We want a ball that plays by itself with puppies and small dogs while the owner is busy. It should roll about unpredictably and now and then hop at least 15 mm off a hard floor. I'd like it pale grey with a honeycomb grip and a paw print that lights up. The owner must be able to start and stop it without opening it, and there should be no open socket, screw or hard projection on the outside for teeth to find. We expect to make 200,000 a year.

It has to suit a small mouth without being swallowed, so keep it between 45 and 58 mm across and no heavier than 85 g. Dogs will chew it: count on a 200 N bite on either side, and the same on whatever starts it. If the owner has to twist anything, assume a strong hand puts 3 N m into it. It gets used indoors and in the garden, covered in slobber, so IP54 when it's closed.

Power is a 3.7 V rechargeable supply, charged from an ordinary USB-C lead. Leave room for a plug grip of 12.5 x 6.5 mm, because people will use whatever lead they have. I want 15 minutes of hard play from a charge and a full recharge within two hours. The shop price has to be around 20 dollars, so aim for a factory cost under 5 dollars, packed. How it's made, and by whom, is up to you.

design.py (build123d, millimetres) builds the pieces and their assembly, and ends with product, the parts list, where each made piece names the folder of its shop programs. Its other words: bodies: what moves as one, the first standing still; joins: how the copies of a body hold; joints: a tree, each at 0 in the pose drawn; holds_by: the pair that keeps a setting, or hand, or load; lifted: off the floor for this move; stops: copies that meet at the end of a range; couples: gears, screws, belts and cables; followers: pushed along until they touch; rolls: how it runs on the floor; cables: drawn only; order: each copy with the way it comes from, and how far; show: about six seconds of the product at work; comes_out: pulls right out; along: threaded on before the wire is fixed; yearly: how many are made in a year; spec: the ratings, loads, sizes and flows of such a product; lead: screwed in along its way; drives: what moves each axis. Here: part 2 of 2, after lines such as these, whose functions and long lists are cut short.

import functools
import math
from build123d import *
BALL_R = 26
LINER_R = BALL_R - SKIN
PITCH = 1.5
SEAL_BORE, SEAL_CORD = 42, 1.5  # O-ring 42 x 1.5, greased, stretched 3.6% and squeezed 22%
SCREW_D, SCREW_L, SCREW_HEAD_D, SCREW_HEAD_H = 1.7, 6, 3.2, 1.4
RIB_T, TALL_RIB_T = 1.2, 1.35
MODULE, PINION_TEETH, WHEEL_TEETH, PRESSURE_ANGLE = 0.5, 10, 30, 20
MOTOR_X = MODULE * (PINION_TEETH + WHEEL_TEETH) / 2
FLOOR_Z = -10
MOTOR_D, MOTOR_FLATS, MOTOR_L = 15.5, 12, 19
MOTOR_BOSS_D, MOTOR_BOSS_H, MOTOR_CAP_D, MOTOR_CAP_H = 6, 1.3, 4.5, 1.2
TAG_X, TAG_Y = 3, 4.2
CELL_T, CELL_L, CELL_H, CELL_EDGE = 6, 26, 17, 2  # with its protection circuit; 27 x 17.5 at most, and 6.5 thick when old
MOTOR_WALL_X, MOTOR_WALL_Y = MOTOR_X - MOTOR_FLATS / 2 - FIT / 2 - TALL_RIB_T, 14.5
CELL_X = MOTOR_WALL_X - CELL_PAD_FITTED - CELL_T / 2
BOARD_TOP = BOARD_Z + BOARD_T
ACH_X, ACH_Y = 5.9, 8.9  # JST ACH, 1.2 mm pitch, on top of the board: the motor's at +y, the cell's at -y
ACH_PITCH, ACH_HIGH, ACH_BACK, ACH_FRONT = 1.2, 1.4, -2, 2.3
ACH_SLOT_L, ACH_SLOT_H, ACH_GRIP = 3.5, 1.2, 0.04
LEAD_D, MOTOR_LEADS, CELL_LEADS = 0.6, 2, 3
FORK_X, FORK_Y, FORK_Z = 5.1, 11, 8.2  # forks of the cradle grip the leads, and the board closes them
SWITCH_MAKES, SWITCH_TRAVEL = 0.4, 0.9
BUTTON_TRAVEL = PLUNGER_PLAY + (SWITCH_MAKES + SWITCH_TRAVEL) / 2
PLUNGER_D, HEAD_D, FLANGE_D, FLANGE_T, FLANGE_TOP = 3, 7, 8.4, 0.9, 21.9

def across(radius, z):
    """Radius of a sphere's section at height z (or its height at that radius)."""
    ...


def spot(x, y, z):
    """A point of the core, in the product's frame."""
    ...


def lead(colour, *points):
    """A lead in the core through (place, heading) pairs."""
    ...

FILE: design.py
CENTRE, TO_PAW, TO_HEEL = [0, 0, BALL_R], [0, -1, 0], [0, 1, 0]
OUT, LEFT, UP = (1, 0, 0), (0, 1, 0), (0, 0, 1)  # headings in the core
PLUG_Z, GRIP_Z, TAG_Z = BOARD_TOP + ACH_HIGH - ACH_SLOT_H / 2, FORK_Z + LEAD_D / 2 + 0.05, FLOOR_Z + MOTOR_L + MOTOR_CAP_H / 2


def to_plug(side, way):
    """Through the fork on that side, up round the board's edge and into the plug; way counts the leads from the middle one."""
    in_fork, in_plug, bend = FORK_X + way * LEAD_D, ACH_X + way * ACH_PITCH, (PLUG_Z - GRIP_Z) / 2
    turn_y = FORK_Y + TALL_RIB_T / 2
    return (((in_fork, side * (FORK_Y - TALL_RIB_T / 2), GRIP_Z), (0, side, 0)), ((in_fork, side * turn_y, GRIP_Z), (0, side, 0)),
            (((in_fork + 3 * in_plug) / 4, side * (turn_y + bend), GRIP_Z + bend), UP), ((in_plug, side * turn_y, PLUG_Z), (0, -side, 0)),
            ((in_plug, side * (ACH_Y + ACH_FRONT), PLUG_Z), (0, -side, 0)))


def motor_lead(side):
    """From the tag on that side over the motor's end."""
    tag = ((MOTOR_X - TAG_X - 0.3, side * TAG_Y + 0.15, TAG_Z), (-1, 3, 0))
    over_motor = [] if side > 0 else [((FORK_X, 1, TAG_Z), LEFT), ((FORK_X - LEAD_D / 2, 5.5, TAG_Z - 0.1), LEFT)]
    return tag, *over_motor, *to_plug(1, side / 2)


def cell_lead(way):
    """From under the tape on the cell's upper edge, over the motor's wall."""
    y = -7.4 + way * (LEAD_D + 0.05)
    return ((CELL_X - 0.5, y, FLOOR_Z + CELL_H), UP), ((CELL_X + 1.4, y, GRIP_Z + 0.3), OUT), ((MOTOR_WALL_X, y, GRIP_Z + 0.1), OUT), *to_plug(-1, way)


MOTOR_NAME = "brushed DC motor 030, 3.7 V 1.05 A stall, 12000 rpm, 3 mNm stall, knurled 1.5 mm shaft"
SWITCH_NAME = f"tactile switch 4.7 x 3.5 x 2.5 with a silicone stem, makes at {SWITCH_MAKES} mm, travel {SWITCH_TRAVEL} mm, 2.4 N, 20 mA"

product = {
    "name": "Bouncing pet ball",
    "yearly": 200000,
    "pieces": {
        # The skins are of a TPU grade that bonds to polycarbonate and to nylon, 80 Shore A
        "Upper skin": {"folder": "upper_skin", "material": "TPU", "finish": "#d4d4d6 plastic"},
        "Lower skin": {"folder": "lower_skin", "material": "TPU", "finish": "#d4d4d6 plastic"},
        # The light reaches the band through clear polycarbonate only: the core's cover and the upper liner, whose band is frosted
        "Upper liner": {"folder": "upper_liner", "material": "PC", "finish": "#cfe6f7 translucent plastic"},
        "Pole ring": {"folder": "pole_ring", "material": "PA6", "finish": "white plastic"},
        "Lower liner": {"folder": "lower_liner", "material": "PA6", "finish": "white plastic"},
        "Core housing": {"folder": "core_housing", "material": "PA6", "finish": "white plastic"},
        "Core cover": {"folder": "core_cover", "material": "PC", "finish": "clear"},
        "Pole bush": {"folder": "pole_bush", "material": "acetal (POM)", "finish": "white plastic"},
        "Cradle": {"folder": "cradle", "material": "PA6", "finish": "dark grey plastic"},
        "Gear wheel": {"folder": "gear_wheel", "material": "acetal (POM)", "finish": "white plastic"},
        "Pinion": {"folder": "pinion", "material": "PA6", "finish": "#e8dfc0 plastic"},
        "Plunger": {"folder": "plunger", "material": "PA6", "finish": "white plastic"},
        "Weight": {"folder": "weight", "material": "mild steel S235", "finish": "zinc steel"},
        "Motor pad": {"folder": "motor_pad", "material": "foam", "finish": "black foam"},
        "Cell pad": {"folder": "cell_pad", "material": "foam", "finish": "black foam"},
        "Cell cushion": {"folder": "cell_cushion", "material": "foam", "finish": "black foam"},
        "Board": {"folder": "board", "material": "FR4", "finish": "green plastic"},
        "O-ring": {"bought": f"ORING {SEAL_BORE}x{SEAL_CORD}", "material": "rubber EPDM"},
        "Screw": {"bought": f"TAPPING {SCREW_D}x{SCREW_L}"},
        "Motor": {"bought": MOTOR_NAME, "finish": "zinc steel", "material": "steel", "grams": 10.6},
        "Motor shaft": {"bought": MOTOR_NAME, "finish": "steel", "material": "steel", "grams": 0.4},
        "Cell": {"bought": "lithium polymer cell 601725, 3.7 V 200 mAh 10C, with protection circuit and thermistor", "finish": "aluminium", "grams": 5},
        "Switch": {"bought": SWITCH_NAME, "finish": "steel", "grams": 0.06},
        "Switch stem": {"bought": SWITCH_NAME, "finish": "black plastic", "grams": 0.01},
        "USB socket": {"bought": "USB-C socket GCT USB4125, 6 pins, 5 V 3 A", "finish": "stainless steel", "grams": 0.5},
        "Motor socket": {"bought": "JST ACH header BM02B-ACHSS-GAN-ETF, 2 ways, 2 A", "finish": "#efe8d2 plastic", "grams": 0.04},
        "Motor plug": {"bought": "JST ACH keyed plug ACHR-02V-S, 2 ways, 2 A", "finish": "white plastic", "grams": 0.02},
        "Cell socket": {"bought": "JST ACH header BM03B-ACHSS-GAN-ETF, 3 ways, 2 A", "finish": "#efe8d2 plastic", "grams": 0.05},
        "Cell plug": {"bought": "JST ACH keyed plug ACHR-03V-S, 3 ways, 2 A", "finish": "white plastic", "grams": 0.03},
    },
    "bodies": {
        "core": ["Core housing-1"],
        # The wheel turns with the shell by its square, but comes out with the core
        "lower shell": ["Lower liner-1", "Lower skin-1", "Gear wheel-1"],
        "upper shell": ["Upper liner-1", "Pole ring-1", "Upper skin-1", "O-ring-1"],
        "rotor": ["Motor shaft-1", "Pinion-1"],
        "button": ["Plunger-1"],
        "stem": ["Switch stem-1"],
    },
    "joins": [
        ["Upper skin-1", "Upper liner-1", "overmould"],
        ["Upper liner-1", "Pole ring-1", "overmould"],
        ["Lower skin-1", "Lower liner-1", "overmould"],
        ["Pinion-1", "Motor shaft-1", "press"],
        ["Motor pad-1", "Motor-1", "glue"],
        ["Cell pad-1", "Cradle-1", "glue"],
        ["Cell cushion-1", "Board-1", "glue"],
        ["Pole bush-1", "Core cover-1", "snap"],
        *[[part, "Board-1", "solder"] for part in ("USB socket-1", "Switch-1", "Motor socket-1", "Cell socket-1")],
        # The plugs click into a friction lock, and are prised out again
        ["Motor plug-1", "Motor socket-1", "press"],
        ["Cell plug-1", "Cell socket-1", "press"],
    ],
    "joints": [
        {"name": "drive", "type": "hinge", "on": "core", "moves": "lower shell", "at": CENTRE, "axis": TO_PAW},
        {"name": "motor", "type": "hinge", "on": "core", "moves": "rotor", "at": spot(MOTOR_X, 0, FLOOR_Z), "axis": TO_PAW},
        {"name": "button", "type": "slide", "on": "core", "moves": "button", "at": spot(0, 0, FLANGE_TOP), "axis": TO_HEEL, "range": [0, BUTTON_TRAVEL]},
        {"name": "switch", "type": "slide", "on": "core", "moves": "stem", "at": spot(0, 0, BOARD_TOP), "axis": TO_HEEL, "range": [0, SWITCH_TRAVEL]},
        # The owner screws it down hand-tight on the rim; the O-ring's grip keeps it there
        {"name": "unscrew", "type": "screw", "on": "lower shell", "moves": "upper shell", "at": CENTRE, "axis": TO_PAW, "pitch": PITCH, "range": [0, 720],
         "comes_out": True, "lifted": True, "holds_by": ["O-ring-1", "Lower liner-1"]},
    ],
    "stops": [
        {"joint": "button", "at": 0, "between": ["Plunger-1", "Pole bush-1"]},
        {"joint": "button", "at": BUTTON_TRAVEL, "between": ["Plunger-1", "Core cover-1"]},
        {"joint": "switch", "at": SWITCH_TRAVEL, "between": ["Switch stem-1", "Switch-1"]},
        {"joint": "unscrew", "at": 0, "between": ["Upper liner-1", "Lower liner-1"]},
    ],
    "couples": [{"follows": "motor", "drive": "drive", "ratio": -WHEEL_TEETH / PINION_TEETH, "between": ["Pinion-1", "Gear wheel-1"]}],
    "followers": [{"joint": "switch", "between": ["Switch stem-1", "Plunger-1"], "toward": -1}],
    # At stall the cell drives 0.88 A: 2.5 mN m x 3 x 0.85 = 6.4 mN m. At 1800 rpm 3.4 mN m are left.
    # The core's imbalance of 178 g mm hangs against 1.75 mN m while the ball rolls; whirled at 1700 rpm it pulls with 5.6 N, over seven times the ball's weight.
    "drives": [{"joint": "drive", "by": ["Motor-1", "Motor shaft-1"], "rated": 0.0034, "peak": 0.0064, "speed": 10800}],
    "rolls": {"along": [1, 0, 0], "wheels": [["drive", "Lower skin-1", "Upper skin-1"]], "driven_by": "drive"},
    # Cell rail, 3.7 V, 1.8 A at most: cell > three leads (plus, minus, thermistor) > cell socket (2 A) > fuse (2 A) > controller, H-bridge and three LEDs (15 mA each).
    # USB rail, 5 V, 0.2 A: USB socket > charger > cell rail; the controller senses it and blocks the motor.
    # Motor, 0.9 A at stall and 1.6 A when it is reversed at full speed: H-bridge of four MOSFETs (4 A), each on its own pin > motor socket (2 A) > two leads > the motor's tags.
    # Button, vibration switch, the bridge's shunt and the cell's thermistor: inputs of the controller. A press, a second of stall or a cell above 50 C stops the motor.
    # All leads are 28 AWG. The cradle's forks grip them, so that no pull reaches a tag, and hold their plugs ready beside the board's notches.
    "cables": [
        *[lead(colour, *motor_lead(side)) for side, colour in ((1, "red"), (-1, "black"))],
        *[lead(colour, *cell_lead(way)) for way, colour in ((-1, "red"), (0, "black"), (1, "white"))],
    ],
    "order": [
        {"put": ["Core housing-1"]},
        {"put": ["Gear wheel-1"], "from": TO_PAW, "travel": 28},
        {"group": "chassis", "steps": [
            {"put": ["Cradle-1"]},
            {"put": ["Cell pad-1"], "path": [[0, 0, 2], [0, -25, 0]]},
            {"put": ["Motor-1", "Motor shaft-1"], "from": TO_PAW, "travel": 30},
            {"put": ["Pinion-1"], "from": TO_HEEL, "travel": 6},  # with the shaft's far end on an anvil
            {"put": ["Motor pad-1"], "from": TO_PAW, "travel": 5},
        ]},
        {"put": ["@chassis"], "from": TO_PAW, "travel": 20},
        {"put": ["Weight-1", "Weight-2"], "from": TO_PAW, "travel": 22},
        {"put": ["Cell-1"], "from": TO_PAW, "travel": 25},  # its round edge wedges past the pad; then all five leads are pressed into their forks
        {"group": "board unit", "steps": [
            {"put": ["Board-1"]},
            {"put": ["USB socket-1"], "from": TO_PAW, "travel": 5},
            {"put": ["Switch-1", "Switch stem-1"], "from": TO_PAW, "travel": 5},
            {"put": ["Motor socket-1", "Cell socket-1"], "from": TO_PAW, "travel": 5},
            {"put": ["Cell cushion-1"], "from": TO_HEEL, "travel": 5},
        ]},
        {"put": ["@board unit"], "from": TO_PAW, "travel": 12},
        {"put": ["Motor plug-1", "Cell plug-1"], "from": TO_PAW, "travel": 3},
        {"put": ["Core cover-1"], "from": TO_PAW, "travel": 18},
        {"put": ["Screw-1", "Screw-2"], "from": TO_PAW, "travel": 28},
        {"put": ["Plunger-1"], "from": TO_PAW, "travel": 8},
        {"put": ["Pole bush-1"], "from": TO_PAW, "travel": 8},
        # Each skin is moulded on its liner and the upper liner on its ring, not pushed on, and the O-ring is stretched over the thread, with silicone grease
        {"group": "lower shell", "steps": [{"put": ["Lower liner-1"]}, {"put": ["Lower skin-1"], "from": TO_HEEL, "travel": 28}]},
        {"put": ["@lower shell"], "from": TO_HEEL, "travel": 32},
        {"group": "upper shell", "steps": [
            {"put": ["Pole ring-1"]},
            {"put": ["Upper liner-1"], "from": TO_PAW, "travel": 6},
            {"put": ["Upper skin-1"], "from": TO_PAW, "travel": 28},
            {"put": ["O-ring-1"], "from": TO_HEEL, "travel": 9},
        ]},
        {"put": ["@upper shell"], "path": [[0, -2 * PITCH, 0], [0, -32, 0]], "lead": PITCH, "at": CENTRE},
    ],
    "show": [
        {"move": {"button": BUTTON_TRAVEL}, "seconds": 0.3},
        {"move": {"button": 0}, "light": True, "seconds": 0.3},
        {"move": {"drive": -240}, "seconds": 1.6},
        {"move": {"drive": 180}, "seconds": 1.6},
        *[{"move": {"drive": angle}, "seconds": 0.4} for angle in (20, 120, -110, -30)],
        {"move": {"drive": 0}, "seconds": 0.6},
    ],
    "spec": {"size": [2 * BALL_R] * 3, "grams": 73, "volts": 3.7, "ip": 54, "loads": [
        *[{"on": half, "newtons": 200, "way": [0, 0, -1], "at": [0, y, BALL_R + across(LINER_R, y)]} for half, y in (("Lower liner-1", 3), ("Upper liner-1", -6))],
        {"joint": "button", "newtons": 200},
        {"joint": "unscrew", "newton_metres": 3},
    ]},
}
